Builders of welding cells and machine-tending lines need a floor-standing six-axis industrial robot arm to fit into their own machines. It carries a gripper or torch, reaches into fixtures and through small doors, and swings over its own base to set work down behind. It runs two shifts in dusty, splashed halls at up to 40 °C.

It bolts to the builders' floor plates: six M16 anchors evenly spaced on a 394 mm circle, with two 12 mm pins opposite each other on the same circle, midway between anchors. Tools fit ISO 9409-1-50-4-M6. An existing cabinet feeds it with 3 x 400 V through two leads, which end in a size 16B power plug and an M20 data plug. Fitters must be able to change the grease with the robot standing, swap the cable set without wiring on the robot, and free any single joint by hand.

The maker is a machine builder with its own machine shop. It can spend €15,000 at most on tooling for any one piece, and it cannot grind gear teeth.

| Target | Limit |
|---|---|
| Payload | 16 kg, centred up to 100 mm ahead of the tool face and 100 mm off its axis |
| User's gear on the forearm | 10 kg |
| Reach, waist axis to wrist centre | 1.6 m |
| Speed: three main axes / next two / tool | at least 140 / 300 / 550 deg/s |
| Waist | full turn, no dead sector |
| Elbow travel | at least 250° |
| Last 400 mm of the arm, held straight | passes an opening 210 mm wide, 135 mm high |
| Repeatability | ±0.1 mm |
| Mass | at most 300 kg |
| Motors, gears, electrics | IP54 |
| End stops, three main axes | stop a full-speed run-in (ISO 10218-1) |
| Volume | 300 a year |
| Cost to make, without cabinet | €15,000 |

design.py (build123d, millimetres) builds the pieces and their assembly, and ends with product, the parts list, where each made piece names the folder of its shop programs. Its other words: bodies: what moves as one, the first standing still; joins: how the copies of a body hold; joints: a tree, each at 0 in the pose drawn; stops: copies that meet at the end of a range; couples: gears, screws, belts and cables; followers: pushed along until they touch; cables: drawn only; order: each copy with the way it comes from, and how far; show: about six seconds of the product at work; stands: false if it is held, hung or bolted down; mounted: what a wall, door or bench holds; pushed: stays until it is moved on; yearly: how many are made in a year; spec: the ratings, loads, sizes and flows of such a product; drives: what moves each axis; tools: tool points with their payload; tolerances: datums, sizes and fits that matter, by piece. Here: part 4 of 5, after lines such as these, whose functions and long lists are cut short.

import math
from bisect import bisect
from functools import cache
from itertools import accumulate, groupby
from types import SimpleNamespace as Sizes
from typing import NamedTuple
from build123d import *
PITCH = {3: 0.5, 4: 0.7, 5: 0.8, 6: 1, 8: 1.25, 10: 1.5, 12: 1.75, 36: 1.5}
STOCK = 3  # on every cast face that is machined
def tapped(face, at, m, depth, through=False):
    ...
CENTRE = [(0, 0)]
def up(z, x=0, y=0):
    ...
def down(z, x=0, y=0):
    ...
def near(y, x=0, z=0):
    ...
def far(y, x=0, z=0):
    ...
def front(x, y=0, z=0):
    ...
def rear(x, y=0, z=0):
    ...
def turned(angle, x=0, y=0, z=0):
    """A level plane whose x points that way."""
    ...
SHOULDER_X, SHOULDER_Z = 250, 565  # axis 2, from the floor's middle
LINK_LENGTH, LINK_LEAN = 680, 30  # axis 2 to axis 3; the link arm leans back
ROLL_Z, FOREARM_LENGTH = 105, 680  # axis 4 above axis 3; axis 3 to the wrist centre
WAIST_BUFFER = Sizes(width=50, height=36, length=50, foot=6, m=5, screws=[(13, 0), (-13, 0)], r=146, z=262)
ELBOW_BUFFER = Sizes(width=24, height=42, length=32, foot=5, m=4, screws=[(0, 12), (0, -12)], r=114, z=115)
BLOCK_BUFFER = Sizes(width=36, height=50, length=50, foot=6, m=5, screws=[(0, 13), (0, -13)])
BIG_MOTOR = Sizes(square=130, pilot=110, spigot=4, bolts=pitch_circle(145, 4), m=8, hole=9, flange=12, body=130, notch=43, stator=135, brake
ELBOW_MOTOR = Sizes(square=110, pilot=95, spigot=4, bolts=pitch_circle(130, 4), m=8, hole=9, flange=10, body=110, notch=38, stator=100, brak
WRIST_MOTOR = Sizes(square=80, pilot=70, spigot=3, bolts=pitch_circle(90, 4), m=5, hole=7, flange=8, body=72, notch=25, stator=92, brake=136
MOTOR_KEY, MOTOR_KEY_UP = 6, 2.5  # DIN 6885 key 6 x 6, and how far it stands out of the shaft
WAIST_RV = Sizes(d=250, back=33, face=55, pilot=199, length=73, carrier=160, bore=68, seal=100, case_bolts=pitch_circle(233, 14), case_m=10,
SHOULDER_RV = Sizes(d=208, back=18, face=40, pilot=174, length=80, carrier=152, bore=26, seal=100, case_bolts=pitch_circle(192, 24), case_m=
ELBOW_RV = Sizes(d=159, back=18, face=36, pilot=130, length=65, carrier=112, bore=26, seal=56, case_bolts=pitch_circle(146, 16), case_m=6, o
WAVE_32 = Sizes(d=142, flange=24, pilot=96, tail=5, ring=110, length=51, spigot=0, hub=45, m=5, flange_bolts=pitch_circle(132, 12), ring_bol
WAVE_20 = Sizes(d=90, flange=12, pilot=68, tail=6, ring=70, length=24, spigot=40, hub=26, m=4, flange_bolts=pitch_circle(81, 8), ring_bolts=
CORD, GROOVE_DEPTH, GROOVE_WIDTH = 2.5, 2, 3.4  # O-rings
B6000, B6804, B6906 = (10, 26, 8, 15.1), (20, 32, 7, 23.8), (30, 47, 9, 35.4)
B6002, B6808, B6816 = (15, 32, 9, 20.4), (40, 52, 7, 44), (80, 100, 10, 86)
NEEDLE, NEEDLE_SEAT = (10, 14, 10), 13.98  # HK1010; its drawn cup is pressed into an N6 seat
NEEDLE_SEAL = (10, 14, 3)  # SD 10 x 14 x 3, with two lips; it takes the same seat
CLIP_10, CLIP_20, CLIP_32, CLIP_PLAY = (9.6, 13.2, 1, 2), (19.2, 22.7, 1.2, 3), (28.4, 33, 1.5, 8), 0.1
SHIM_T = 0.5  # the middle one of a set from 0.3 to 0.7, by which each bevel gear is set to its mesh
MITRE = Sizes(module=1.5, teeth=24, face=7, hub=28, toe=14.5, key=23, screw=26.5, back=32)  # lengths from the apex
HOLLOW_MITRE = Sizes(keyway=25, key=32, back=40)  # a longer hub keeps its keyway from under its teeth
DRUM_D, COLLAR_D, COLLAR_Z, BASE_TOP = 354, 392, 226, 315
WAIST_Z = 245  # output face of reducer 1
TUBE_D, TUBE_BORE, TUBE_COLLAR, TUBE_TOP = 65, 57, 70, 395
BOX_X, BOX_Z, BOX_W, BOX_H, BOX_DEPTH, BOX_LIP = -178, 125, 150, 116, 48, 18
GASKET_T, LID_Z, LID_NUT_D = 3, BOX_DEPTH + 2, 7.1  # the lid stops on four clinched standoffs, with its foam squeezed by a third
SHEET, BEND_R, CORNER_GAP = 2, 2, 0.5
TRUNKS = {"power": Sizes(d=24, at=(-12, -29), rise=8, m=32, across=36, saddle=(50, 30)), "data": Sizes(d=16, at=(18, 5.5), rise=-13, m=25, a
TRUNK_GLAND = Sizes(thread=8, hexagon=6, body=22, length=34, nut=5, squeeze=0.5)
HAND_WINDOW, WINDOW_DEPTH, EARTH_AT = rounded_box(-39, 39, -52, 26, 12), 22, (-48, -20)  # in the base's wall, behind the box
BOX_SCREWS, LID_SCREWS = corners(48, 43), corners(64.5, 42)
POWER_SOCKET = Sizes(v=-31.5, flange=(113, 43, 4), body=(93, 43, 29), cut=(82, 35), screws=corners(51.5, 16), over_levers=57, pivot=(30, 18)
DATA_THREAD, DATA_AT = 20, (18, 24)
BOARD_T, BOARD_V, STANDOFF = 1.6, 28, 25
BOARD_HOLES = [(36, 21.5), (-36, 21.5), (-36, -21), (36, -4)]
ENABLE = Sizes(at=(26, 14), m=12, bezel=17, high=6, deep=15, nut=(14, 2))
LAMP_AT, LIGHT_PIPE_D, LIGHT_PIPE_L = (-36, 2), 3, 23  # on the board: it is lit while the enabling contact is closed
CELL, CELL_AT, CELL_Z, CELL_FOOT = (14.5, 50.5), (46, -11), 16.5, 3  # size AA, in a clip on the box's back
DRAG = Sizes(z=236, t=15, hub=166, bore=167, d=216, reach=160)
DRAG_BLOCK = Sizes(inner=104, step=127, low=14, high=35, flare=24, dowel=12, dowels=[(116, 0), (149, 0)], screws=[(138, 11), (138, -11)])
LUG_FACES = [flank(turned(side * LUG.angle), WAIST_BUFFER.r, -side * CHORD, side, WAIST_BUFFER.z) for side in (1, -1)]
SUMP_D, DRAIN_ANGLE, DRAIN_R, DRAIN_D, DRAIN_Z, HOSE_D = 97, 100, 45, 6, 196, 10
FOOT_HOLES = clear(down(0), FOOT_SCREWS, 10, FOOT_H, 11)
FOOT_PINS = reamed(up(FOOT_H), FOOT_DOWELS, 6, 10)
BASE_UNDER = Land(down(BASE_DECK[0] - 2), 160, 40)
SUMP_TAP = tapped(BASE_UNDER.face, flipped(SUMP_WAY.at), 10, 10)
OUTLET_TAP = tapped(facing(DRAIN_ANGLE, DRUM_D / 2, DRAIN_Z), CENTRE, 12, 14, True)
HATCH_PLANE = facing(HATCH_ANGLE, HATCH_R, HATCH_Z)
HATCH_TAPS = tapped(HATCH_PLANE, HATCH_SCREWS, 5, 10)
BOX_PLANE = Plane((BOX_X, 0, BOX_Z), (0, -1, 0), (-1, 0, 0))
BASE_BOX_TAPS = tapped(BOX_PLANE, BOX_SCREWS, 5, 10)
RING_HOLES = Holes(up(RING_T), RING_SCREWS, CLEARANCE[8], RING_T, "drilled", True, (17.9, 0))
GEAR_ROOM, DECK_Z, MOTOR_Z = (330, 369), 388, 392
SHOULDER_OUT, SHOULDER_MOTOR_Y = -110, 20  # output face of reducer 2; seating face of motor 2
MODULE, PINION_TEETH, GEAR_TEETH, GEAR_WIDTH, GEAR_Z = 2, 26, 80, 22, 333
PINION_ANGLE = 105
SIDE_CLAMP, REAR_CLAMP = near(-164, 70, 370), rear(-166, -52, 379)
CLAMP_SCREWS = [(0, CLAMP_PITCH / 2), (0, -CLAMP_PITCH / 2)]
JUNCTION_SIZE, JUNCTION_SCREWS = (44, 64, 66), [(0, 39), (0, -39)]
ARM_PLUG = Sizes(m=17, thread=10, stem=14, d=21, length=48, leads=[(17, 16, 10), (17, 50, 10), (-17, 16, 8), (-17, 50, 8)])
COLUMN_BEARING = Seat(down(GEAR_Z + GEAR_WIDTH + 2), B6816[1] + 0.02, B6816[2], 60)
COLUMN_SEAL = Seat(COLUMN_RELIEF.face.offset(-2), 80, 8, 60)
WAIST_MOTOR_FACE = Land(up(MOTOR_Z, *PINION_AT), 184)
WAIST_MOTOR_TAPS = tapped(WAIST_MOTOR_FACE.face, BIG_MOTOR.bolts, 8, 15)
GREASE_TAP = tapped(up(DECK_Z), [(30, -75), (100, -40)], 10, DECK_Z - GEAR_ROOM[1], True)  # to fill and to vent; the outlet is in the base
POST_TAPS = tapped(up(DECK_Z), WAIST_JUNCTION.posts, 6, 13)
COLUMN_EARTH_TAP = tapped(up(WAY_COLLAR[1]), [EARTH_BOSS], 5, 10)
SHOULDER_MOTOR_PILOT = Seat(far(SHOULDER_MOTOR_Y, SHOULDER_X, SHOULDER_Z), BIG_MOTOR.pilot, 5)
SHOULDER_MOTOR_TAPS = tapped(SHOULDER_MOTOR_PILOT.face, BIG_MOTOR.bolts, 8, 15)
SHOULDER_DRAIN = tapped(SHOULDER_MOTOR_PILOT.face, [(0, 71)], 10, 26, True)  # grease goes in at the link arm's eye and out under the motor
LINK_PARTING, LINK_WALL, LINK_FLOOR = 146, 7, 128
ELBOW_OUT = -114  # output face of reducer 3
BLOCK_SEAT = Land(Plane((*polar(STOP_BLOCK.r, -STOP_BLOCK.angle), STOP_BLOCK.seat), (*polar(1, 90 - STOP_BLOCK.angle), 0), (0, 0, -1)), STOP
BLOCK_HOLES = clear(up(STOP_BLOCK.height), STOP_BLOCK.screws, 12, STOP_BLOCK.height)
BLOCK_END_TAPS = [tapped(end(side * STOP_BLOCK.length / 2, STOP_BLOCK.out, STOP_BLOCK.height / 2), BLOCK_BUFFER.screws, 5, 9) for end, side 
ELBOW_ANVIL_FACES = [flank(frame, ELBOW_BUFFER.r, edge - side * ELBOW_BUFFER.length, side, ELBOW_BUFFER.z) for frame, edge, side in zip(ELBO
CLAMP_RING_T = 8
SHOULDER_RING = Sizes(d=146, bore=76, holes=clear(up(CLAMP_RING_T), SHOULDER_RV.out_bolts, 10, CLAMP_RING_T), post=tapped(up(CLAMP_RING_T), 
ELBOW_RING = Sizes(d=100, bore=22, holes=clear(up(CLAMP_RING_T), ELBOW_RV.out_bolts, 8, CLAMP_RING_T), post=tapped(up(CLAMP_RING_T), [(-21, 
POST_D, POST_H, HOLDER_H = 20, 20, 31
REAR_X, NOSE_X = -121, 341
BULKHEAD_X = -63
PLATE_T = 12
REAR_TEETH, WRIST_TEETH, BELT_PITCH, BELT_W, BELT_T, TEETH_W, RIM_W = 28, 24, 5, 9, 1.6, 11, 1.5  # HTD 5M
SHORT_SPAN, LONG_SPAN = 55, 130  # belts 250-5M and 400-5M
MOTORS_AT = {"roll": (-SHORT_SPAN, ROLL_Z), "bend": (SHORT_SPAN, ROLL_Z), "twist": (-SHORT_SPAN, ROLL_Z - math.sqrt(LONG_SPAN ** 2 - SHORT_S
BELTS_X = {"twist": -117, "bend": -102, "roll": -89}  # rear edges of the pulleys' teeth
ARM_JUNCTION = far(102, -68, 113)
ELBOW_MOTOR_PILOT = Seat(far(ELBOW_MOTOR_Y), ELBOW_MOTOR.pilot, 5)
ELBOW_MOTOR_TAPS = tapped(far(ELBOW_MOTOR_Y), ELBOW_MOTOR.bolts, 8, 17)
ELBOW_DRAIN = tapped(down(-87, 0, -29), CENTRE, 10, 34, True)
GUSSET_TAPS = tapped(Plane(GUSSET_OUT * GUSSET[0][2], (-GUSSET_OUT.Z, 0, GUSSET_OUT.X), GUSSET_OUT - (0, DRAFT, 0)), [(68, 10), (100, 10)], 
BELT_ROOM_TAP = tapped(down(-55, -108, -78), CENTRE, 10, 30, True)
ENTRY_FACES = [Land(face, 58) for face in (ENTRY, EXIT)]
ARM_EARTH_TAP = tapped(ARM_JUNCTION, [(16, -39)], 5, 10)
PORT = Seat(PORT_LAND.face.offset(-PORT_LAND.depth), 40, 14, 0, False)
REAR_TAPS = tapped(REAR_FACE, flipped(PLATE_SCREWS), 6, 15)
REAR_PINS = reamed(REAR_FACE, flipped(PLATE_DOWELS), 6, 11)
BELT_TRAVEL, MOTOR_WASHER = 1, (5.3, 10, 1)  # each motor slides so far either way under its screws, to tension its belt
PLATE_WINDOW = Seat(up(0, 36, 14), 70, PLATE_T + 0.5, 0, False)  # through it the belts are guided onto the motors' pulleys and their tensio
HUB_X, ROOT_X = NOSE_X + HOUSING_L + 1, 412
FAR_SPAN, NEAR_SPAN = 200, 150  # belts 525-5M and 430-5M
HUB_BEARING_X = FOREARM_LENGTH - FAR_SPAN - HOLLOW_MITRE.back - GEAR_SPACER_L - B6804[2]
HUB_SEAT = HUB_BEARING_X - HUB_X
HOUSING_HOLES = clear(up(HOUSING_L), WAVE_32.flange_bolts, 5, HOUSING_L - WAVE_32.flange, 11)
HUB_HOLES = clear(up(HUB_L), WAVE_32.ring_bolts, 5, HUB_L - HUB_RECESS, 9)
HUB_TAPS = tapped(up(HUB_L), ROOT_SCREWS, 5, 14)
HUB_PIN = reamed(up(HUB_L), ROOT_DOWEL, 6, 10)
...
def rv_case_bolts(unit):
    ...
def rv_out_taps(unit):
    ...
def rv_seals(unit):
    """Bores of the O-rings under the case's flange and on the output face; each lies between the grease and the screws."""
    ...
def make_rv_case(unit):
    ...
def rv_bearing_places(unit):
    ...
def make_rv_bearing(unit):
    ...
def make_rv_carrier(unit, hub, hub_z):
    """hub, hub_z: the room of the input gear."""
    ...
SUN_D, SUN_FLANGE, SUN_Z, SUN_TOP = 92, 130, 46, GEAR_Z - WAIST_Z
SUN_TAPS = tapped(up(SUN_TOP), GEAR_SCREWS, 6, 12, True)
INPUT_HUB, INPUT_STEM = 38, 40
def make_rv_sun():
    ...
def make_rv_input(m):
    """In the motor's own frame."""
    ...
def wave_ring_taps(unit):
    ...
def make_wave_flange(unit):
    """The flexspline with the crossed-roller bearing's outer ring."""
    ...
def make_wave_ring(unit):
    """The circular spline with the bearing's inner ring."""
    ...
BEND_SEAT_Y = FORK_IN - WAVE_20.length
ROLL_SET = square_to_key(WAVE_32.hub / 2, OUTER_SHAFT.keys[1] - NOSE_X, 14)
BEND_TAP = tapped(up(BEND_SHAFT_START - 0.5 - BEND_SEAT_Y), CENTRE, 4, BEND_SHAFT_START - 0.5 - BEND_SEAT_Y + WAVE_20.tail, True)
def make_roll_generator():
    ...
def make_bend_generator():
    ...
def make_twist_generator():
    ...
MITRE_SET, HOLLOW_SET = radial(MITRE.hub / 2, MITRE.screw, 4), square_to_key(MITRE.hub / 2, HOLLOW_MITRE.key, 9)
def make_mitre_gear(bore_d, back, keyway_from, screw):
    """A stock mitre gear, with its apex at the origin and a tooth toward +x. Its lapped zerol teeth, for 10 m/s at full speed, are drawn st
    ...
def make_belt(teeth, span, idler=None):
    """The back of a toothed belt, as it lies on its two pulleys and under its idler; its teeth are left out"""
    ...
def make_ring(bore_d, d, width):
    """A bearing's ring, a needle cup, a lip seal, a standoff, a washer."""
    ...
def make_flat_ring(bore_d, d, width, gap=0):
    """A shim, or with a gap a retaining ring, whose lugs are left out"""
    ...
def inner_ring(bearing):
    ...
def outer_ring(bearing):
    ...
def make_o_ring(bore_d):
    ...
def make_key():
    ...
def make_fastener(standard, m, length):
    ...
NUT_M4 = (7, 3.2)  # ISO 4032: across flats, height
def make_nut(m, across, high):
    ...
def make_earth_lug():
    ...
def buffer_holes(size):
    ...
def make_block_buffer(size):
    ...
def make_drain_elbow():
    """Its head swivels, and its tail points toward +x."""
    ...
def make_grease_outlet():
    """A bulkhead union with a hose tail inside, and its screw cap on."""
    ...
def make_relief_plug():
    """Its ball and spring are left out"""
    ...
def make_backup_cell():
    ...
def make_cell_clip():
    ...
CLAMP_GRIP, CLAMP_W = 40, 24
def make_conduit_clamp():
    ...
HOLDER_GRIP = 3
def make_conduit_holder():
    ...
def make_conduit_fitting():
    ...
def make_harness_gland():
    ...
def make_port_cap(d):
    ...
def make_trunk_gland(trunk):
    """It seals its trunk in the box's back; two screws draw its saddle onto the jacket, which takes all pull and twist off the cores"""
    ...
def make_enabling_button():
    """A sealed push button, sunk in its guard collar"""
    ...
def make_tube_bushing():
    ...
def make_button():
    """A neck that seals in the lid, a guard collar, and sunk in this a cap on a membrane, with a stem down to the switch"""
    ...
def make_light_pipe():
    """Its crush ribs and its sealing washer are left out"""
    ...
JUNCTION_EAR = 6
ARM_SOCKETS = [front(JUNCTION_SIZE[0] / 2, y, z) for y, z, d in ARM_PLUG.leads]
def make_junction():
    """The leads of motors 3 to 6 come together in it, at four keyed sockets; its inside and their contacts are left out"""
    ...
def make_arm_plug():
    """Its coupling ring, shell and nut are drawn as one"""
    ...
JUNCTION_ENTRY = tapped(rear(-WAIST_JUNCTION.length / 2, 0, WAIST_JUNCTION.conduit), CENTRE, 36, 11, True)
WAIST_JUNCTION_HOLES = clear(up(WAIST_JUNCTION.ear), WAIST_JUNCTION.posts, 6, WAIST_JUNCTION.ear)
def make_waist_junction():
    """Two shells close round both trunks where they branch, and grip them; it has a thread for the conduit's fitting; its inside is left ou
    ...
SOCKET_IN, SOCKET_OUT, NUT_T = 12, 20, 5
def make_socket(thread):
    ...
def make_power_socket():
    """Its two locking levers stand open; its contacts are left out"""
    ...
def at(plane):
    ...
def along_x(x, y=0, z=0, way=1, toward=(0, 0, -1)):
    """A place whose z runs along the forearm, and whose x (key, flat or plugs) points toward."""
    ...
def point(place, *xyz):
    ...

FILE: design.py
def heading(place, *xyz):
    return [round(v, 5) for v in (place * Pos(*xyz)).position - place.position]


FLOOR = Location()
LEAN = math.radians(LINK_LEAN)
LINK = at(Plane((SHOULDER_X, 0, SHOULDER_Z), (-math.sin(LEAN), 0, math.cos(LEAN)), (0, -1, 0)))
FOREARM = Pos((LINK * Pos(LINK_LENGTH, 0, 0)).position)
WRIST = FOREARM * Pos(FOREARM_LENGTH, 0, ROLL_Z)
ROLL = FOREARM * Pos(0, 0, ROLL_Z)
BOX = at(BOX_PLANE)
LID = BOX * Pos(0, 0, LID_Z)
BOARD = BOX * Pos(0, BOARD_V, STANDOFF)
WHITE_RING = Pos(0, 0, BASE_TOP)
RV1 = Pos(0, 0, WAIST_Z)
SUN = RV1 * Rot(0, 0, PINION_ANGLE)  # a tooth of the centre gear stands toward the pinion
GEAR = SUN * Pos(0, 0, SUN_TOP)
MOTOR1 = at(WAIST_MOTOR_FACE.face) * Rot(0, 0, 180)
ROTOR1 = at(WAIST_MOTOR_FACE.face) * Rot(0, 0, PINION_ANGLE + 180 + 180 / PINION_TEETH)
PINION_PLACE = ROTOR1 * Pos(0, 0, -COLLAR_L - PINION_L)
RV2 = at(far(SHOULDER_OUT, SHOULDER_X, SHOULDER_Z))
OUT2 = LINK * at(down(-SHOULDER_OUT))
MOTOR2 = at(SHOULDER_MOTOR_PILOT.face) * Rot(0, 0, 180)
RV3 = FOREARM * at(far(ELBOW_OUT))
OUT3 = LINK * at(down(-ELBOW_OUT, LINK_LENGTH))
MOTOR3 = FOREARM * at(ELBOW_MOTOR_PILOT.face) * Rot(0, 0, 180)
CLAMP_RINGS = [LINK * Pos(x, 0, LINK_FLOOR) for x in (0, LINK_LENGTH)]
POSTS = [place * Pos(*size.post.at[0], CLAMP_RING_T) for place, size in zip(CLAMP_RINGS, (SHOULDER_RING, ELBOW_RING))]
HOLDERS = [place * Pos(0, 0, POST_H) for place in POSTS]
CLAMPS = [at(SIDE_CLAMP), at(REAR_CLAMP)]
PLATE = FOREARM * at(front(REAR_X))
FAN_OUT = Pos(0, 0, DECK_Z + POST_H)
FITTINGS = [FOREARM * at(ENTRY_FACES[0].face), FAN_OUT * at(JUNCTION_ENTRY.face)]
BUSHINGS = [at(down(TUBE_Z)), at(up(TUBE_TOP))]
POWER_PLACE, DATA_PLACE = LID * Pos(0, POWER_SOCKET.v, SHEET), BOX * at(rear(-BOX_W / 2, *DATA_AT))
ENABLE_PLACE = LID * Pos(*ENABLE.at, SHEET)
GLANDS = {name: BOX * at(down(0, *trunk.at)) for name, trunk in TRUNKS.items()}
CELL_CLIP = BOX * Pos(*CELL_AT, SHEET)
DRAG_RING = at(turned(180, z=DRAG.z))
DRAG_TOP = DRAG_RING * Pos(0, 0, DRAG.t)
WAIST_BUFFERS, ELBOW_BUFFERS = [at(face) for face in LUG_FACES], [LINK * at(face) for face in ELBOW_ANVIL_FACES]
HATCH = at(HATCH_PLANE)
DRAIN, OUTLET = at(SUMP_TAP.face) * Pos(*SUMP_TAP.at[0]) * Rot(0, 0, -DRAIN_ANGLE), at(OUTLET_TAP.face)
BLOCK = LINK * at(BLOCK_SEAT.face)
BLOCK_BUFFERS = [BLOCK * at(taps.face) for taps in BLOCK_END_TAPS]
JUNCTION = FOREARM * at(ARM_JUNCTION)
ARM_PLUGS = [JUNCTION * at(face.offset(ARM_PLUG.stem - ARM_PLUG.thread)) for face in ARM_SOCKETS]
EARTHS = [BOX * Pos(*EARTH_AT, SHEET) * Rot(0, 0, 90), *[place * at(tap.face) * Pos(*tap.at[0]) * Rot(0, 0, turn) for place, tap, turn in ((FLOOR, COLUMN_EARTH_TAP, 90), (FOREARM, ARM_EARTH_TAP, -90))]]
REAR_MOTORS = [FOREARM * along_x(REAR_X - PLATE_T, *MOTORS_AT[axis], -1, (0, 1, 0) if axis == "twist" else (0, 0, -1)) for axis in MOTORS_AT]
MOTOR_WASHERS = [place * Pos(x, y, WRIST_MOTOR.flange) for place in REAR_MOTORS for x, y in WRIST_MOTOR.bolts]
REAR_ROTORS = [FOREARM * along_x(REAR_X - PLATE_T, *MOTORS_AT[axis], -1) for axis in MOTORS_AT]
MOTOR_PULLEYS = [FOREARM * along_x(BELTS_X[axis], *MOTORS_AT[axis]) for axis in MOTORS_AT]
REAR_BELTS = [ROLL * along_x(BELTS_X[axis], toward=(0, y, z - ROLL_Z)) for axis, (y, z) in MOTORS_AT.items()]
SHAFTS = ROLL * along_x(0)
SHAFT_PULLEYS = [ROLL * along_x(BELTS_X[axis] + TEETH_W, way=-1) for axis in MOTORS_AT]
HOUSING, HUB = (ROLL * at(front(x)) for x in (NOSE_X, HUB_X))
GENERATOR4 = SHAFTS * Pos(0, 0, NOSE_X)
WAVE5, WAVE6 = WRIST * at(far(BEND_SEAT_Y)), WRIST * at(front(HEAD_X))
BEND_INPUT = WRIST * at(far(0))
TOOL = WAVE6 * Pos(0, 0, WAVE_20.length)
# Four like cartridges, each from its bevel pair's apex outward: far rear, near rear, on axis 5, in the head.
SLEEVES = [WRIST * at(plane) for plane in (far(0, -FAR_SPAN), near(0, -NEAR_SPAN), near(0), front(0))]
SPINDLES = [place * Rot(0, 0, 180 / MITRE.teeth) for place in SLEEVES[:3]] + SLEEVES[3:]
SHAFT_MITRES = [WRIST * along_x(-span, way=-1) for span in (FAR_SPAN, NEAR_SPAN)]
SMALL_BEARINGS = [place * Pos(0, 0, z) for place in SLEEVES for z in (SLEEVE_START, SLEEVE_END - B6000[2])] + [SHAFTS * Pos(0, 0, x) for x in (REAR_X - B6000[2], NOSE_RACE)]
WRIST_PULLEYS = [place * Pos(0, 0, PULLEY_AT) for place in (*SPINDLES[:3], BEND_INPUT)]
IDLER_POSTS = [WRIST * at(SIDE_FLOORS[side]) * Pos(x, y) for side, (x, y) in IDLER_AT.items()]
IDLERS = [place * Pos(0, 0, IDLER_FOOT) for place in IDLER_POSTS]
COVERS = [WRIST * at(face) for face in SIDE_FACES.values()]
KEYS = ([place * Pos(SHAFT_D / 2 - KEY_SUNK, 0, z) for place in SPINDLES for z in CROSS_KEYS] + [BEND_INPUT * Pos(SHAFT_D / 2 - KEY_SUNK, 0, z) for z in BEND_KEYS]
        + [SHAFTS * Pos(shaft.d / 2 - KEY_SUNK, 0, z) for shaft in (INNER_SHAFT, OUTER_SHAFT, MIDDLE_SHAFT) for z in shaft.keys])
SEAT_RING = GROOVE_DEPTH - CORD / 2  # an O-ring's middle, under the face that has its groove


def heads(place, holes, lift=0):
    """Where the screws of a hole pattern bear: on its face or its counterbores' floors, or lift above the face."""
    sunk = holes.sink[1] if holes.sink else 0
    return [place * at(holes.face) * Pos(x, y, lift - sunk) for x, y in holes.at]


def set_screw(place, hole, reach, length):
    """A set screw in that hole of a hub, whose tip stands at that distance from the shaft's axis."""
    r = math.hypot(hole.face.origin.X, hole.face.origin.Y)
    return place * at(hole.face.offset(reach + length - r))


KEY_TOP = SHAFT_D / 2 - KEY_SUNK + KEY
# Screws are of grade 12.9 (button and countersunk heads 10.9) and go in with thread locker. The plugs are taper plugs with sealant, drawn as set screws
# name: standard, thread, length, places
FASTENERS = {
    "Foot screw": ("ISO4762", 10, 35, heads(FLOOR, FOOT_HOLES)),
    "Foot dowel": ("ISO2338", 6, 20, heads(FLOOR, FOOT_PINS, -FOOT_PINS.depth)),
    "Ring screw": ("ISO10642", 8, 25, heads(WHITE_RING, RING_HOLES)),
    "Waist carrier screw": ("ISO4762", 12, 45, [at(BASE_UNDER.face) * Pos(x, y) for x, y in WAIST_RV.out_bolts]),
    "Waist case screw": ("ISO4762", 10, 40, heads(RV1, rv_case_bolts(WAIST_RV))),
    "Gear screw": ("ISO4762", 6, 25, heads(GEAR, CENTRE_GEAR.holes[0])),
    "Pinion screw": ("ISO7380", 6, 20, [PINION_PLACE * at(down(PINION_FLOOR - PINION_WASHER_T))]),
    "Waist motor screw": ("ISO4762", 8, 25, heads(FLOOR, WAIST_MOTOR_TAPS, BIG_MOTOR.flange)),
    "Column plug": ("ISO4026", 10, 10, heads(FLOOR, GREASE_TAP) + heads(FLOOR, SHOULDER_DRAIN)),
    "Drag dowel": ("ISO2338", DRAG_BLOCK.dowel, 28, heads(DRAG_RING, DRAG_PINS, 1 - DRAG.t)),
    "Drag screw": ("ISO4762", 8, 45, heads(DRAG_TOP, DRAG_BLOCK_HOLES)),
    "Waist buffer screw": ("ISO4762", WAIST_BUFFER.m, 14, [head for place in WAIST_BUFFERS for head in heads(place, buffer_holes(WAIST_BUFFER))]),
    "Hatch screw": ("ISO4762", 5, 10, heads(FLOOR, HATCH_TAPS, SHEET)),
    "Post screw": ("ISO4762", 6, 40, heads(FAN_OUT, WAIST_JUNCTION_HOLES)),
    "Clip screw": ("ISO4762", 5, 12, [CELL_CLIP * Pos(0, 0, CELL_FOOT)]),
    "Shoulder case screw": ("ISO4762", 8, 35, heads(RV2, rv_case_bolts(SHOULDER_RV))),
    "Shoulder motor screw": ("ISO4762", 8, 25, heads(FLOOR, SHOULDER_MOTOR_TAPS, BIG_MOTOR.flange)),
    "Input gear screw": ("ISO4762", 6, 55, [place * at(down(-BIG_MOTOR.reach - INPUT_STEM)) for place in (MOTOR2, MOTOR3)]),
    "Shoulder output screw": ("ISO4762", 10, 40, heads(CLAMP_RINGS[0], SHOULDER_RING.holes)),
    "Elbow output screw": ("ISO4762", 8, 35, heads(CLAMP_RINGS[1], ELBOW_RING.holes)),
    "Link plug": ("ISO4026", 10, 10, [place * Pos(0, 0, STOCK) for place in CLAMP_RINGS]),
    "Elbow buffer screw": ("ISO4762", ELBOW_BUFFER.m, 12, [head for place in ELBOW_BUFFERS for head in heads(place, buffer_holes(ELBOW_BUFFER))]),
    "Stop block screw": ("ISO4762", 12, 70, heads(BLOCK, BLOCK_HOLES)),
    "Buffer screw": ("ISO4762", 5, 14, [head for place in BLOCK_BUFFERS for head in heads(place, buffer_holes(BLOCK_BUFFER))]),
    "Elbow plug": ("ISO4026", 10, 10, heads(FOREARM, ELBOW_DRAIN)),
    "Belt room plug": ("ISO4026", 10, 16, heads(FOREARM, BELT_ROOM_TAP, 5)),
    "Blanking screw": ("ISO7380", 10, 12, heads(FOREARM, GUSSET_TAPS)),
    "Holder screw": ("ISO7380", 6, 30, [place * Pos(0, 0, HOLDER_GRIP) for place in HOLDERS]),
    "Clamp screw": ("ISO4762", 5, 50, [place * Pos(x, y, CLAMP_GRIP - 0.5) for place in CLAMPS for x, y in CLAMP_SCREWS]),
    "Junction screw": ("ISO4762", 5, 14, [JUNCTION * Pos(x, y, JUNCTION_EAR) for x, y in JUNCTION_SCREWS]),
    "Elbow case screw": ("ISO4762", 6, 30, heads(RV3, rv_case_bolts(ELBOW_RV))),
    "Elbow motor screw": ("ISO4762", 8, 25, heads(FOREARM, ELBOW_MOTOR_TAPS, ELBOW_MOTOR.flange)),
    "Plate screw": ("ISO4762", 6, 25, heads(FOREARM, REAR_TAPS, PLATE_T)),
    "Plate dowel": ("ISO2338", 6, 20, heads(FOREARM, REAR_PINS, -REAR_PINS.depth)),
    "Rear motor screw": ("ISO4762", 5, 20, [place * Pos(0, 0, MOTOR_WASHER[2]) for place in MOTOR_WASHERS]),
    "Motor set screw": ("ISO4026", 5, 6, [set_screw(place, pulley.holes[0], WRIST_MOTOR.shaft / 2 + MOTOR_KEY_UP, 6) for place, pulley in zip(MOTOR_PULLEYS, (LONG_PULLEY, MOTOR_PULLEY, MOTOR_PULLEY))]),
    "Outer set screw": ("ISO4026", 5, 6, [set_screw(place, hole, OUTER_SHAFT.d / 2, 6) for place, hole in ((SHAFT_PULLEYS[0], ROLL_PULLEY.holes[0]), (GENERATOR4, ROLL_SET))]),
    "Pulley set screw": ("ISO4026", 5, 8, [set_screw(place, pulley.holes[0], reach, 8) for place, pulley, reach in zip(SHAFT_PULLEYS[1:], (BEND_PULLEY, TWIST_PULLEY), (MIDDLE_SHAFT.d / 2, KEY_TOP))]),
    "Mitre set screw": ("ISO4026", 5, 6, [set_screw(place, MITRE_SET, KEY_TOP, 6) for place in (*SPINDLES, SHAFT_MITRES[1])] + [set_screw(SHAFT_MITRES[0], HOLLOW_SET, MIDDLE_SHAFT.d / 2, 6)]),
    "Housing screw": ("ISO4762", 5, 45, heads(HOUSING, HOUSING_HOLES)),
    "Hub screw": ("ISO4762", 5, 20, heads(HUB, HUB_HOLES)),
    "Root screw": ("ISO4762", 5, 20, heads(HUB, HUB_TAPS, ROOT_T)),
    "Root dowel": ("ISO2338", 6, 20, heads(HUB, HUB_PIN, -HUB_PIN.depth)),
    "Nose cap screw": ("ISO4762", 4, 12, heads(WRIST, NOSE_CAP_TAPS, NOSE_CAP_T)),
    "Sleeve screw": ("ISO4762", 4, 14, [head for place in SLEEVES for head in heads(place, SLEEVE_HOLES)]),
    "Pulley screw": ("ISO4762", 4, 10, [place * Pos(0, 0, TEETH_W + WASHER_T) for place in WRIST_PULLEYS[:3]]),
    "Bend shaft screw": ("ISO4762", 4, 60, [WRIST_PULLEYS[3] * Pos(0, 0, TEETH_W + WASHER_T)]),
    "Fork screw": ("ISO4762", 4, 16, heads(WRIST, FORK_HOLES)),
    "Idler screw": ("ISO7380", 6, 35, [place * Pos(0, 0, B6002[2] + IDLER_WASHER[2]) for place in IDLERS]),
    "Wrist plug": ("ISO4026", 10, 10, heads(WRIST, WRIST_PLUGS[1]) + heads(WRIST, HEAD_PLUGS[0]) + heads(WRIST, HEAD_PLUGS[1])),
    "Cover screw": ("ISO4762", 4, 20, [head for place in COVERS for head in heads(place, COVER_HOLES)]),
    "Bend flange screw": ("ISO4762", 4, 20, heads(WRIST, HEAD_BEND_TAPS, WAVE_20.flange)),
    "Twist flange screw": ("ISO4762", 4, 20, heads(WRIST, HEAD_TWIST_TAPS, WAVE_20.flange)),
    "Cap screw": ("ISO4762", 5, 20, heads(WAVE6, CAP_HOLES)),
    "Cap dowel": ("ISO2338", 4, 14, heads(WRIST, HEAD_PIN, -HEAD_PIN.depth)),
    "Flange screw": ("ISO4762", 4, 20, heads(TOOL, FLANGE_HOLES)),
    "Box screw": ("ISO4762", 5, 10, heads(FLOOR, BASE_BOX_TAPS, SHEET)),
    "Earth screw": ("ISO4762", 5, 10, [place * Pos(0, 0, 1) for place in EARTHS]),
    "Board screw": ("ISO4762", 3, 6, [BOARD * Pos(x, y, BOARD_T) for x, y in BOARD_HOLES]),
    "Socket screw": ("ISO4762", 4, 12, [POWER_PLACE * Pos(x, y, POWER_SOCKET.flange[2]) for x, y in POWER_SOCKET.screws]),
    "Lid screw": ("ISO4762", 4, 8, [LID * Pos(x, y, SHEET) for x, y in LID_SCREWS]),
}


def fitted(name):
    standard, m, length, places = FASTENERS[name]
    return [place * make_fastener(standard, m, length) for place in places]


def each(places, piece):
    return [place * piece for place in places]

def input_room(unit_place, motor_place):
    """Where the input gear's hub ends in a reducer."""
    return (motor_place.position - unit_place.position).length - BIG_MOTOR.reach - 10


if __name__ == "__main__":
    assembly = Compound(children=[
        make_foot(),  # Foot-1
        make_base(),  # Base-1
        WHITE_RING * make_white_ring(),  # White ring-1
        Pos(0, 0, TUBE_Z) * make_cable_tube(),  # Cable tube-1
        *each(BUSHINGS, make_tube_bushing()),  # Tube bushing
        DRAG_RING * make_drag_ring(),  # Drag ring-1
        DRAG_TOP * make_drag_block(),  # Drag block-1
        HATCH * make_hatch_cover(),  # Hatch cover-1
        DRAIN * make_drain_elbow(),  # Drain elbow-1
        OUTLET * make_grease_outlet(),  # Grease outlet-1
        BOX * make_connector_box(),  # Connector box-1
        GLANDS["power"] * make_trunk_gland(TRUNKS["power"]),  # Power gland-1
        BOX * Pos(*TRUNKS["power"].at, SHEET) * make_nut(TRUNKS["power"].m, TRUNKS["power"].across, TRUNK_GLAND.nut),  # Power gland nut-1
        GLANDS["data"] * make_trunk_gland(TRUNKS["data"]),  # Data gland-1
        BOX * Pos(*TRUNKS["data"].at, SHEET) * make_nut(TRUNKS["data"].m, TRUNKS["data"].across, TRUNK_GLAND.nut),  # Data gland nut-1
        *each(EARTHS, make_earth_lug()),  # Earth lug
        LID * Pos(0, 0, -GASKET_T) * make_lid_gasket(),  # Lid gasket-1
        LID * make_box_lid(),  # Box lid-1
        BOARD * make_brake_board(),  # Brake board-1
        *[BOX * Pos(x, y + BOARD_V) * make_ring(3, 4.2, STANDOFF) for x, y in BOARD_HOLES],  # Standoff
        *each([BOX * Pos(x, y, BOX_DEPTH - SHEET) for x, y in LID_SCREWS], make_ring(4, LID_NUT_D, LID_Z - BOX_DEPTH + SHEET)),  # Lid standoff
        *each([LID * Pos(x, y) for x, y in LID_BUTTONS], make_button()),  # Button
        ENABLE_PLACE * make_enabling_button(),  # Enabling button-1
        ENABLE_PLACE * Pos(0, 0, -SHEET - ENABLE.nut[1]) * make_nut(ENABLE.m, *ENABLE.nut),  # Enabling button nut-1
        LID * Pos(LAMP_AT[0], LAMP_AT[1] + BOARD_V, SHEET) * make_light_pipe(),  # Light pipe-1
        POWER_PLACE * make_power_socket(),  # Power socket-1
        *each([LID * Pos(x, y, -NUT_M4[1]) for x, y in SOCKET_SCREWS], make_nut(4, *NUT_M4)),  # Power socket nut
        DATA_PLACE * make_socket(DATA_THREAD),  # Data socket-1
        DATA_PLACE * Pos(0, 0, -SHEET - NUT_T) * make_nut(DATA_THREAD, DATA_THREAD + 4, NUT_T),  # Data socket nut-1
        CELL_CLIP * make_cell_clip(),  # Cell clip-1
        CELL_CLIP * Pos(0, 0, CELL_Z) * make_backup_cell(),  # Backup cell-1
        # axis 1
        RV1 * make_rv_carrier(WAIST_RV, SUN_D, SUN_Z),  # Waist reducer carrier-1
        RV1 * make_rv_case(WAIST_RV),  # Waist reducer case-1
        *each([RV1 * place for place in rv_bearing_places(WAIST_RV)], make_rv_bearing(WAIST_RV)),  # Waist main bearing
        SUN * make_rv_sun(),  # Waist reducer sun-1
        RV1 * Pos(0, 0, WAIST_RV.face - SEAT_RING) * make_o_ring(rv_seals(WAIST_RV)[0]),  # Waist case O-ring-1
        RV1 * Pos(0, 0, SEAT_RING) * make_o_ring(rv_seals(WAIST_RV)[1]),  # Waist carrier O-ring-1
        GEAR * make_centre_gear(),  # Centre gear-1
        Pos(COLUMN_BEARING.face.origin) * inner_ring(B6816),  # Gear bearing inner-1
        Pos(COLUMN_BEARING.face.origin) * outer_ring(B6816),  # Gear bearing outer-1
        Pos(COLUMN_SEAL.face.origin) * make_ring(TUBE_D, COLUMN_SEAL.d, COLUMN_SEAL.depth),  # Tube seal-1
        make_column(),  # Column-1
        *each(WAIST_BUFFERS, make_block_buffer(WAIST_BUFFER)),  # Waist buffer
        *each([MOTOR1, MOTOR2], make_motor_stator(BIG_MOTOR)),  # Main motor
        *each([ROTOR1, MOTOR2], make_motor_rotor(BIG_MOTOR)),  # Main rotor
        *each([MOTOR1, MOTOR2], make_motor_brake(BIG_MOTOR)),  # Main brake
        *each([MOTOR1, MOTOR2], make_motor_encoder(BIG_MOTOR)),  # Main encoder
        *each([place * Pos(0, 0, SEAT_RING) for place in (MOTOR1, MOTOR2)], make_o_ring(BIG_MOTOR.seal)),  # Main motor O-ring
        PINION_PLACE * make_pinion(),  # Pinion-1
        PINION_PLACE * Pos(0, 0, PINION_FLOOR - PINION_WASHER_T) * make_pinion_washer(),  # Pinion washer-1
        FAN_OUT * make_waist_junction(),  # Waist junction-1
        *each(CLAMPS, make_conduit_clamp()),  # Conduit clamp
        # axis 2
        RV2 * make_rv_case(SHOULDER_RV),  # Shoulder reducer case-1
        *each([RV2 * place for place in rv_bearing_places(SHOULDER_RV)], make_rv_bearing(SHOULDER_RV)),  # Shoulder main bearing
        OUT2 * make_rv_carrier(SHOULDER_RV, INPUT_HUB, input_room(RV2, MOTOR2)),  # Shoulder reducer carrier-1
        MOTOR2 * make_rv_input(BIG_MOTOR),  # Shoulder input gear-1
        RV2 * Pos(0, 0, SHOULDER_RV.face - SEAT_RING) * make_o_ring(rv_seals(SHOULDER_RV)[0]),  # Shoulder case O-ring-1
        OUT2 * Pos(0, 0, SEAT_RING) * make_o_ring(rv_seals(SHOULDER_RV)[1]),  # Shoulder carrier O-ring-1
        LINK * make_link_arm(),  # Link arm-1
        CLAMP_RINGS[0] * make_shoulder_clamp_ring(),  # Shoulder clamp ring-1
        CLAMP_RINGS[1] * make_elbow_clamp_ring(),  # Elbow clamp ring-1
        *each(POSTS + heads(FLOOR, POST_TAPS), make_holder_post()),  # Holder post
        *each(HOLDERS, make_conduit_holder()),  # Conduit holder
        *each(ELBOW_BUFFERS, make_block_buffer(ELBOW_BUFFER)),  # Elbow buffer
        BLOCK * make_stop_block(),  # Stop block-1
        *each(BLOCK_BUFFERS, make_block_buffer(BLOCK_BUFFER)),  # Block buffer
        # axis 3
        RV3 * make_rv_case(ELBOW_RV),  # Elbow reducer case-1
        *each([RV3 * place for place in rv_bearing_places(ELBOW_RV)], make_rv_bearing(ELBOW_RV)),  # Elbow main bearing
        OUT3 * make_rv_carrier(ELBOW_RV, INPUT_HUB, input_room(RV3, MOTOR3)),  # Elbow reducer carrier-1
        MOTOR3 * make_rv_input(ELBOW_MOTOR),  # Elbow input gear-1
        RV3 * Pos(0, 0, ELBOW_RV.face - SEAT_RING) * make_o_ring(rv_seals(ELBOW_RV)[0]),  # Elbow case O-ring-1
        OUT3 * Pos(0, 0, SEAT_RING) * make_o_ring(rv_seals(ELBOW_RV)[1]),  # Elbow carrier O-ring-1
        MOTOR3 * make_motor_stator(ELBOW_MOTOR),  # Elbow motor-1
        MOTOR3 * make_motor_rotor(ELBOW_MOTOR),  # Elbow rotor-1
        MOTOR3 * make_motor_brake(ELBOW_MOTOR),  # Elbow brake-1
        MOTOR3 * make_motor_encoder(ELBOW_MOTOR),  # Elbow encoder-1
        MOTOR3 * Pos(0, 0, SEAT_RING) * make_o_ring(ELBOW_MOTOR.seal),  # Elbow motor O-ring-1
        FOREARM * make_forearm(),  # Forearm-1
        FOREARM * at(PORT.face) * make_port_cap(PORT.d),  # Port cap-1
        JUNCTION * make_junction(),  # Harness junction-1
        *each(ARM_PLUGS, make_arm_plug()),  # Arm plug
        *each(FITTINGS, make_conduit_fitting()),  # Conduit fitting
        FOREARM * at(ENTRY_FACES[1].face) * make_harness_gland(),  # Harness gland-1
        # the wrist's motors, belts and shafts
        PLATE * make_motor_plate(),  # Motor plate-1
        PLATE * Pos(PLATE_WINDOW.face.origin) * at(down(-PLATE_T)) * make_port_cap(PLATE_WINDOW.d),  # Window cap-1
        *each(REAR_MOTORS, make_motor_stator(WRIST_MOTOR)),  # Wrist motor
        *each(REAR_ROTORS, make_motor_rotor(WRIST_MOTOR)),  # Wrist rotor
        *each(REAR_MOTORS, make_motor_brake(WRIST_MOTOR)),  # Wrist brake
        *each(REAR_MOTORS, make_motor_encoder(WRIST_MOTOR)),  # Wrist encoder
        *each(MOTOR_WASHERS, make_ring(*MOTOR_WASHER)),  # Motor washer
        MOTOR_PULLEYS[0] * make_long_pulley(),  # Long pulley-1
        *each(MOTOR_PULLEYS[1:], make_motor_pulley()),  # Motor pulley
        *each(REAR_BELTS[:2], make_belt(REAR_TEETH, SHORT_SPAN)),  # Short belt
        REAR_BELTS[2] * make_belt(REAR_TEETH, LONG_SPAN),  # Long belt-1
        SHAFT_PULLEYS[0] * make_roll_pulley(),  # Roll pulley-1
        SHAFT_PULLEYS[1] * make_bend_pulley(),  # Bend pulley-1
        SHAFT_PULLEYS[2] * make_twist_pulley(),  # Twist pulley-1
        SHAFTS * make_outer_shaft(),  # Outer shaft-1
        SHAFTS * make_middle_shaft(),  # Middle shaft-1
        SHAFTS * make_inner_shaft(),  # Inner shaft-1
        SHAFTS * Pos(0, 0, BULKHEAD_X) * inner_ring(B6906),  # Outer shaft bearing inner-1
        SHAFTS * Pos(0, 0, BULKHEAD_X) * outer_ring(B6906),  # Outer shaft bearing outer-1
        SHAFTS * Pos(0, 0, BELTS_X["roll"]) * inner_ring(B6804),  # Pulley bearing inner-1
        SHAFTS * Pos(0, 0, BELTS_X["roll"]) * outer_ring(B6804),  # Pulley bearing outer-1
        HUB * Pos(0, 0, HUB_SEAT) * inner_ring(B6804),  # Hub bearing inner-1
        HUB * Pos(0, 0, HUB_SEAT) * outer_ring(B6804),  # Hub bearing outer-1
        HUB * Pos(0, 0, HUB_SEAT + B6804[2]) * make_flat_ring(*CLIP_32),  # Hub circlip-1
        SHAFTS * Pos(0, 0, MIDDLE_SHAFT.clip) * make_flat_ring(*CLIP_20),  # Middle circlip-1
        SHAFTS * Pos(0, 0, HUB_BEARING_X + B6804[2]) * make_gear_spacer(),  # Gear spacer-1
        *each([SHAFTS * Pos(0, 0, x) for x in NEEDLES_X], make_ring(NEEDLE[0] + 0.04, *NEEDLE[1:])),  # Needle bearing
        SHAFTS * Pos(0, 0, NEEDLE_SEAL_X) * make_ring(*NEEDLE_SEAL),  # Needle seal-1
        *each([SHAFTS * Pos(0, 0, x) for x in INNER_SHAFT.clips], make_flat_ring(*CLIP_10)),  # Inner circlip
        SHAFTS * Pos(0, 0, GEAR_BACK - SHIM_T) * make_flat_ring(SHAFT_D + 0.1, 16, SHIM_T),  # Gear shim-1
        *each(SMALL_BEARINGS, inner_ring(B6000)),  # Small bearing inner
        *each(SMALL_BEARINGS, outer_ring(B6000)),  # Small bearing outer
        # axis 4
        HOUSING * make_roll_housing(),  # Roll housing-1
        HOUSING * make_wave_flange(WAVE_32),  # Roll flexspline-1
        HOUSING * make_wave_ring(WAVE_32),  # Roll circular spline-1
        GENERATOR4 * make_roll_generator(),  # Roll wave generator-1
        HUB * make_roll_hub(),  # Roll hub-1
        WRIST * make_wrist_body(),  # Wrist body-1
        heads(WRIST, WRIST_PLUGS[0])[0] * make_relief_plug(),  # Relief plug-1
        WRIST * at(NOSE_CAP_FACE.face) * make_nose_cap(),  # Nose cap-1
        *each(COVERS, make_side_cover()),  # Side cover
        *each(SLEEVES, make_bearing_sleeve()),  # Bearing sleeve
        *each([place * Pos(0, 0, BELT_FLOOR) for place in SLEEVES], make_sleeve_shim()),  # Sleeve shim
        *each([place * Pos(0, 0, SLEEVE_START + B6000[2]) for place in SLEEVES], make_bearing_spacer()),  # Bearing spacer
        *each(SPINDLES, make_cross_shaft()),  # Cross shaft
        *each([*SPINDLES, SHAFT_MITRES[1]], make_mitre_gear(SHAFT_D + SLIP, MITRE.back, 0, MITRE_SET)),  # Mitre gear
        SHAFT_MITRES[0] * make_mitre_gear(MIDDLE_SHAFT.d + SLIP, HOLLOW_MITRE.back, HOLLOW_MITRE.keyway, HOLLOW_SET),  # Hollow mitre gear-1
        *each(KEYS, make_key()),  # Key
        *each(WRIST_PULLEYS, make_wrist_pulley()),  # Wrist pulley
        *each([place * Pos(0, 0, TEETH_W) for place in WRIST_PULLEYS], make_pulley_washer()),  # Pulley washer
        SLEEVES[0] * Pos(0, 0, PULLEY_AT) * make_belt(WRIST_TEETH, FAR_SPAN, IDLER_AT["far"]),  # Far belt-1
        SLEEVES[1] * Pos(0, 0, PULLEY_AT) * make_belt(WRIST_TEETH, NEAR_SPAN, IDLER_AT["near"]),  # Near belt-1
        *each(IDLER_POSTS, make_idler_post()),  # Idler post
        *each(IDLERS, inner_ring(B6002)),  # Idler bearing inner
        *each(IDLERS, outer_ring(B6002)),  # Idler bearing outer
        *each([place * Pos(0, 0, B6002[2]) for place in IDLERS], make_ring(*IDLER_WASHER)),  # Idler washer
        # axes 5 and 6
        BEND_INPUT * make_bend_shaft(),  # Bend shaft-1
        WAVE5 * make_wave_flange(WAVE_20),  # Bend flexspline-1
        WAVE5 * make_wave_ring(WAVE_20),  # Bend circular spline-1
        WAVE5 * make_bend_generator(),  # Bend wave generator-1
        SLEEVES[2] * Pos(0, 0, HEAD_HALF - B6808[2]) * inner_ring(B6808),  # Head bearing inner-1
        SLEEVES[2] * Pos(0, 0, HEAD_HALF - B6808[2]) * outer_ring(B6808),  # Head bearing outer-1
        SLEEVES[2] * Pos(0, 0, HEAD_HALF) * make_head_spacer(),  # Head spacer-1
        WRIST * make_head(),  # Head-1
        WAVE6 * make_wave_flange(WAVE_20),  # Twist flexspline-1
        WAVE6 * make_wave_ring(WAVE_20),  # Twist circular spline-1
        WAVE6 * make_twist_generator(),  # Twist wave generator-1
        WAVE6 * make_head_cap(),  # Head cap-1
        WAVE6 * Pos(0, 0, CAP_L - 6) * make_ring(WAVE_20.ring, WAVE_20.d, 6),  # Flange seal-1
        TOOL * make_tool_flange(),  # Tool flange-1
        # fasteners
        *fitted("Foot screw"),  # Foot screw
        *fitted("Foot dowel"),  # Foot dowel
        *fitted("Ring screw"),  # Ring screw
        *fitted("Waist carrier screw"),  # Waist carrier screw
        *fitted("Waist case screw"),  # Waist case screw
        *fitted("Gear screw"),  # Gear screw
        *fitted("Pinion screw"),  # Pinion screw
        *fitted("Waist motor screw"),  # Waist motor screw
        *fitted("Column plug"),  # Column plug
        *fitted("Drag dowel"),  # Drag dowel
        *fitted("Drag screw"),  # Drag screw
        *fitted("Waist buffer screw"),  # Waist buffer screw
        *fitted("Hatch screw"),  # Hatch screw
        *fitted("Post screw"),  # Post screw
        *fitted("Clip screw"),  # Clip screw
        *fitted("Shoulder case screw"),  # Shoulder case screw
        *fitted("Shoulder motor screw"),  # Shoulder motor screw
        *fitted("Input gear screw"),  # Input gear screw
        *fitted("Shoulder output screw"),  # Shoulder output screw
        *fitted("Elbow output screw"),  # Elbow output screw
        *fitted("Link plug"),  # Link plug
        *fitted("Elbow buffer screw"),  # Elbow buffer screw
        *fitted("Stop block screw"),  # Stop block screw
        *fitted("Buffer screw"),  # Buffer screw
        *fitted("Elbow plug"),  # Elbow plug
        *fitted("Belt room plug"),  # Belt room plug
        *fitted("Blanking screw"),  # Blanking screw
        *fitted("Holder screw"),  # Holder screw
        *fitted("Clamp screw"),  # Clamp screw
        *fitted("Junction screw"),  # Junction screw
        *fitted("Elbow case screw"),  # Elbow case screw
        *fitted("Elbow motor screw"),  # Elbow motor screw
        *fitted("Plate screw"),  # Plate screw
        *fitted("Plate dowel"),  # Plate dowel
        *fitted("Rear motor screw"),  # Rear motor screw
        *fitted("Motor set screw"),  # Motor set screw
        *fitted("Outer set screw"),  # Outer set screw
        *fitted("Pulley set screw"),  # Pulley set screw
        *fitted("Mitre set screw"),  # Mitre set screw
        *fitted("Housing screw"),  # Housing screw
        *fitted("Hub screw"),  # Hub screw
        *fitted("Root screw"),  # Root screw
        *fitted("Root dowel"),  # Root dowel
        *fitted("Nose cap screw"),  # Nose cap screw
        *fitted("Sleeve screw"),  # Sleeve screw
        *fitted("Pulley screw"),  # Pulley screw
        *fitted("Bend shaft screw"),  # Bend shaft screw
        *fitted("Fork screw"),  # Fork screw
        *fitted("Idler screw"),  # Idler screw
        *fitted("Wrist plug"),  # Wrist plug
        *fitted("Cover screw"),  # Cover screw
        *fitted("Bend flange screw"),  # Bend flange screw
        *fitted("Twist flange screw"),  # Twist flange screw
        *fitted("Cap screw"),  # Cap screw
        *fitted("Cap dowel"),  # Cap dowel
        *fitted("Flange screw"),  # Flange screw
        *fitted("Box screw"),  # Box screw
        *fitted("Earth screw"),  # Earth screw
        *fitted("Board screw"),  # Board screw
        *fitted("Socket screw"),  # Socket screw
        *fitted("Lid screw"),  # Lid screw
    ])

# ---------------------------------------------------------------- the product
WHITE, BLACK = "#f0f0ee paint", "#161616 paint"
# The iron castings are stress-relieved and the aluminium ones heat-treated to T6 before they are machined, which their steps leave out
IRON, CAST_ALUMINIUM, ALUMINIUM = "ductile iron", "aluminium A356", "aluminium 6061-T6"
MADE = {
    "Foot": (IRON, "#e4e4e2 paint"), "Base": (IRON, BLACK), "Column": (IRON, WHITE), "Link arm": (IRON, WHITE),
    "Forearm": (CAST_ALUMINIUM, WHITE), "Wrist body": (CAST_ALUMINIUM, WHITE), "Side cover": (CAST_ALUMINIUM, WHITE), "Head": (CAST_ALUMINIUM, WHITE),
    "White ring": ("mild steel S235", WHITE), "Cable tube": ("steel C45", "steel"),
    "Connector box": ("steel DC01", BLACK), "Box lid": ("steel DC01", BLACK), "Lid gasket": ("foam", "black rubber"), "Drag ring": ("structural steel S355", "blackened steel"), "Brake board": ("FR4", "green plastic"),
    # The waist's gears are hobbed from tempered bar and not quenched, so they keep their form: their flanks bear 390 MPa of an allowed 700, and their backlash is 0.04 mm at full reach.
    "Centre gear": ("alloy steel 42CrMo4", "steel"), "Pinion": ("alloy steel 42CrMo4", "steel"), "Pinion washer": ("structural steel S355", "blackened steel"),
    "Shoulder clamp ring": ("structural steel S355", "blackened steel"), "Elbow clamp ring": ("structural steel S355", "blackened steel"), "Holder post": (ALUMINIUM, "aluminium"),
    "Motor plate": (ALUMINIUM, WHITE), "Roll housing": (ALUMINIUM, WHITE), "Roll hub": (ALUMINIUM, WHITE), "Head cap": (ALUMINIUM, WHITE),
    **{f"{name} pulley": ("aluminium 7075-T6", "aluminium") for name in ("Motor", "Roll", "Bend", "Twist", "Wrist", "Long")},
    "Outer shaft": ("hardened shaft steel", "steel"), "Middle shaft": ("hardened shaft steel", "steel"), "Inner shaft": ("hardened shaft steel", "steel"),
    "Bearing sleeve": ("steel C45", "blackened steel"), "Bearing spacer": ("steel C45", "steel"), "Idler post": ("steel C45", "blackened steel"),
    "Cross shaft": ("alloy steel 42CrMo4", "steel"), "Bend shaft": ("alloy steel 42CrMo4", "steel"),
    "Pulley washer": ("structural steel S355", "blackened steel"), "Tool flange": ("alloy steel 42CrMo4", "blackened steel"),
    "Stop block": ("structural steel S355", "blackened steel"), "Gear spacer": ("steel C45", "steel"), "Nose cap": (ALUMINIUM, WHITE), "Sleeve shim": ("stainless steel 304", "steel"),
    "Drag block": ("structural steel S355", "blackened steel"), "Hatch cover": ("steel DC01", BLACK), "Head spacer": ("steel C45", "steel"),
}


def thread(male, d, start, end, pitch=None):
    return {"male": male, "d": d, "pitch": pitch or PITCH[d], "from": list(start), "to": list(end)}


def threads(holes):
    return [thread(False, holes.d, point(head, 0, 0, 0), point(head, 0, 0, -holes.depth)) for head in heads(FLOOR, holes)]


def unit(name, finish, material="steel", **parts):
    """The pieces of one bought unit: each with its grams, and its threads if it has any."""
    return {piece.replace("_", " "): {"bought": name, "finish": finish, "material": material, "grams": data[0], **({"threads": data[1]} if data[1:] else {})} for piece, data in parts.items()}


def bearing(piece, name, grams):
    return unit(name, "steel", **{f"{piece} inner": (0.4 * grams,), f"{piece} outer": (0.6 * grams,)})


def rubber(name):
    return {"bought": name, "finish": "black rubber", "material": "rubber NBR"}


def circlip(name):
    return {"bought": name, "finish": "blackened steel", "material": "spring steel", "flexible": True}


SHAFT_TAP = threads(tapped(down(-BIG_MOTOR.reach), CENTRE, 6, 18))
BOUGHT = {
    **unit("AC servo motor 130 mm, 400 V 2.6 kW, 10 N m, to 3500 rpm, with thermal protector, 24 V 15 N m brake and 17-bit absolute encoder", BLACK, Main_motor=(7600,), Main_rotor=(2400, SHAFT_TAP), Main_brake=(1500,), Main_encoder=(500,)),
    **unit("AC servo motor 110 mm, 400 V 1.2 kW, 4 N m, to 3500 rpm, with thermal protector, 24 V 5 N m brake and 17-bit absolute encoder", BLACK, Elbow_motor=(3900,), Elbow_rotor=(1300, SHAFT_TAP), Elbow_brake=(900,), Elbow_encoder=(400,)),
    **unit("AC servo motor 80 mm, 400 V 750 W, 2.4 N m, to 6000 rpm, with thermal protector, 24 V 3.2 N m brake and 17-bit absolute encoder", BLACK, Wrist_motor=(1900,), Wrist_rotor=(700,), Wrist_brake=(600,), Wrist_encoder=(250,)),
    **unit("hollow cycloidal reducer, size 100C, 36.75:1", "steel", Waist_reducer_case=(8000,), Waist_reducer_carrier=(9000, threads(rv_out_taps(WAIST_RV))), Waist_main_bearing=(330,), Waist_reducer_sun=(1300, threads(SUN_TAPS))),
    **unit("cycloidal reducer, size 100, 121:1", "steel", Shoulder_reducer_case=(4400,), Shoulder_reducer_carrier=(6800, threads(rv_out_taps(SHOULDER_RV))), Shoulder_main_bearing=(310,), Shoulder_input_gear=(400,)),
    **unit("cycloidal reducer, size 42N, 105:1", "steel", Elbow_reducer_case=(2400,), Elbow_reducer_carrier=(3300, threads(rv_out_taps(ELBOW_RV))), Elbow_main_bearing=(230,), Elbow_input_gear=(400,)),
    **unit("hollow strain wave reducer, size 32, 80:1, sealed, with crossed-roller and input bearings", "steel", Roll_flexspline=(1400,), Roll_circular_spline=(1900, threads(wave_ring_taps(WAVE_32))), Roll_wave_generator=(600, threads(ROLL_SET))),
    **unit("strain wave reducer, size 20, 100:1, sealed, with crossed-roller and input bearings", "steel", Bend_flexspline=(350,), Bend_circular_spline=(450, threads(wave_ring_taps(WAVE_20))), Bend_wave_generator=(180, threads(BEND_TAP))),
    **unit("strain wave reducer, size 20, 50:1, sealed, with crossed-roller and input bearings", "steel", Twist_flexspline=(350,), Twist_circular_spline=(450, threads(wave_ring_taps(WAVE_20))), Twist_wave_generator=(300,)),
    **unit("hardened mitre gear, module 1.5, 24 teeth, bore 10 with keyway", "steel", Mitre_gear=(90, threads(MITRE_SET))),
    **unit("hardened mitre gear, module 1.5, 24 teeth, long hub, bore 20 with keyway", "steel", Hollow_mitre_gear=(80, threads(HOLLOW_SET))),
    **bearing("Gear bearing", "ball bearing 6816, 80 x 100 x 10", 150), **bearing("Head bearing", "ball bearing 6808, 40 x 52 x 7", 33), **bearing("Outer shaft bearing", "ball bearing 6906, 30 x 47 x 9", 50),
    **{f"{piece} {part}": {"bought": f"BEARING {number}"} for piece, number in (("Pulley bearing", 6804), ("Hub bearing", 6804), ("Small bearing", 6000), ("Idler bearing", 6002)) for part in ("inner", "outer")},
    **unit("needle roller bearing HK1010", "steel", Needle_bearing=(4,)),
    "Inner circlip": circlip("retaining ring DIN 471, 10 x 1"), "Middle circlip": circlip("snap ring for shafts SW 20"), "Hub circlip": circlip("snap ring for bores SB 32"),
    **unit("shim ring DIN 988, 10 x 16 x 0.5", "steel", Gear_shim=(0.5,)),
    **unit("parallel key DIN 6885 A 3 x 3 x 12", "steel", Key=(1,)),
    **{piece: rubber(f"toothed belt HTD {length}-5M-9") for piece, length in (("Short belt", 250), ("Long belt", 400), ("Far belt", 525), ("Near belt", 430))},
    "Tube seal": rubber("rotary shaft seal 65 x 80 x 8"), "Flange seal": rubber("rotary shaft seal 70 x 90 x 6"), "Needle seal": rubber("two-lip sealing ring SD 10 x 14 x 3"),
    **{f"{axis} {part} O-ring": {"bought": f"ORING {d}x{CORD}"} for axis, size in (("Waist", WAIST_RV), ("Shoulder", SHOULDER_RV), ("Elbow", ELBOW_RV)) for part, d in zip(("case", "carrier"), rv_seals(size))},
    **{f"{name} motor O-ring": {"bought": f"ORING {size.seal}x{CORD}"} for name, size in (("Main", BIG_MOTOR), ("Elbow", ELBOW_MOTOR))},
    **{piece: {"bought": f"polyurethane block buffer {size.width} x {size.height} x {size.length} on a steel foot", "finish": f"{colour} plastic", "material": "TPU", "grams": grams}
       for piece, size, colour, grams in (("Waist buffer", WAIST_BUFFER, "#e8e6de", 170), ("Block buffer", BLOCK_BUFFER, "#e8e6de", 170), ("Elbow buffer", ELBOW_BUFFER, "#8c8c8c", 70))},
    **unit("swivel elbow M10 for a hose of 10", "brass", "brass", Drain_elbow=(30, [thread(True, SUMP_TAP.d, (0, 0, 0), (0, 0, -8))])),

    **unit("bulkhead union M12 with hose tail and screw cap", "blackened steel", Grease_outlet=(35, [thread(True, OUTLET_TAP.d, (0, 0, 0), (0, 0, -OUTLET_TAP.depth))])),
    **unit("flush pressure relief plug M10, opens at 0.2 bar", "steel", Relief_plug=(5, [thread(True, 10, (0, 0, 0), (0, 0, -10))])),
    "Power socket nut": {"bought": "ISO4032 M4"}, "Motor washer": {"bought": "ISO7089 M5"},
    **unit("thick washer DIN 7349, 6.4 x 17 x 3", "steel", Idler_washer=(5,)), **unit("serrated ring terminal M5", "brass", "brass", Earth_lug=(2,)),
    **unit("sealed press-in light pipe 3 x 23", "clear", "PC", Light_pipe=(0.3,)),
    **unit("lithium cell ER14505, size AA, 3.6 V 2.6 Ah, with lead and plug", "#2a4a9a plastic", Backup_cell=(19,)), **unit("clip for a cell of size AA", "#161616 plastic", "PA6", Cell_clip=(5,)),
    **unit("push-in edge bushing for a tube of 57", "#161616 plastic", "PA6", Tube_bushing=(20,)),
    **unit("split cable gland M36 x 1.5 for cables with plugs, 18 to 25", "#161616 plastic", "PA6", Harness_gland=(35, [thread(True, 36, (0, 0, 0), (0, 0, -10))])),
    **unit("two-part conduit clamp NW36", "#161616 plastic", "PA6", Conduit_clamp=(50,)), **unit("hinged conduit holder NW36", "#1e1e1e plastic", "PA6", Conduit_holder=(25,)),
    **unit("hinged split conduit fitting NW36, M36 x 1.5", "#161616 plastic", "PA6", Conduit_fitting=(20, [thread(True, 36, (0, 0, 0), (0, 0, -10))])),
    "Port cap": rubber("push-in plug 40"), "Window cap": rubber("push-in plug 70"), "Button": rubber("sealing boot 11 with guard collar and plunger"),
    **{f"{name.title()} gland": {"bought": f"cable gland M{trunk.m} x 1.5 with strain relief saddle, for a cable of {trunk.d}", "finish": "chrome", "material": "brass", "grams": 4 * trunk.m,
                                 "threads": [thread(True, trunk.m, (0, 0, 0), (0, 0, -TRUNK_GLAND.thread), 1.5)]} for name, trunk in TRUNKS.items()},
    **{f"{name.title()} gland nut": {"bought": f"lock nut M{trunk.m} x 1.5", "finish": "brass", "material": "brass", "threads": [thread(False, trunk.m, (0, 0, 0), (0, 0, TRUNK_GLAND.nut), 1.5)]} for name, trunk in TRUNKS.items()},
    **unit("sealed push button M12 with guard collar, normally open, 24 V DC 5 A", "#161616 plastic", "PA6", Enabling_button=(6, [thread(True, ENABLE.m, (0, 0, 0), (0, 0, -8), 0.75)])),
    **unit("panel nut M12 x 0.75", "brass", "brass", Enabling_button_nut=(1, [thread(False, ENABLE.m, (0, 0, 0), (0, 0, ENABLE.nut[1]), 0.75)])),
    **unit("harness fan-out housing with four keyed M17 sockets", "#202020 plastic", "PA6", Harness_junction=(260, [thread(True, ARM_PLUG.m, point(at(face), 0, 0, 0), point(at(face), 0, 0, ARM_PLUG.stem), 1) for face in ARM_SOCKETS])),
    **unit("keyed circular plug M17 with crimp insert, 630 V 9 A", "blackened steel", "zinc", Arm_plug=(45, [thread(False, ARM_PLUG.m, (0, 0, 0), (0, 0, ARM_PLUG.thread), 1)])),
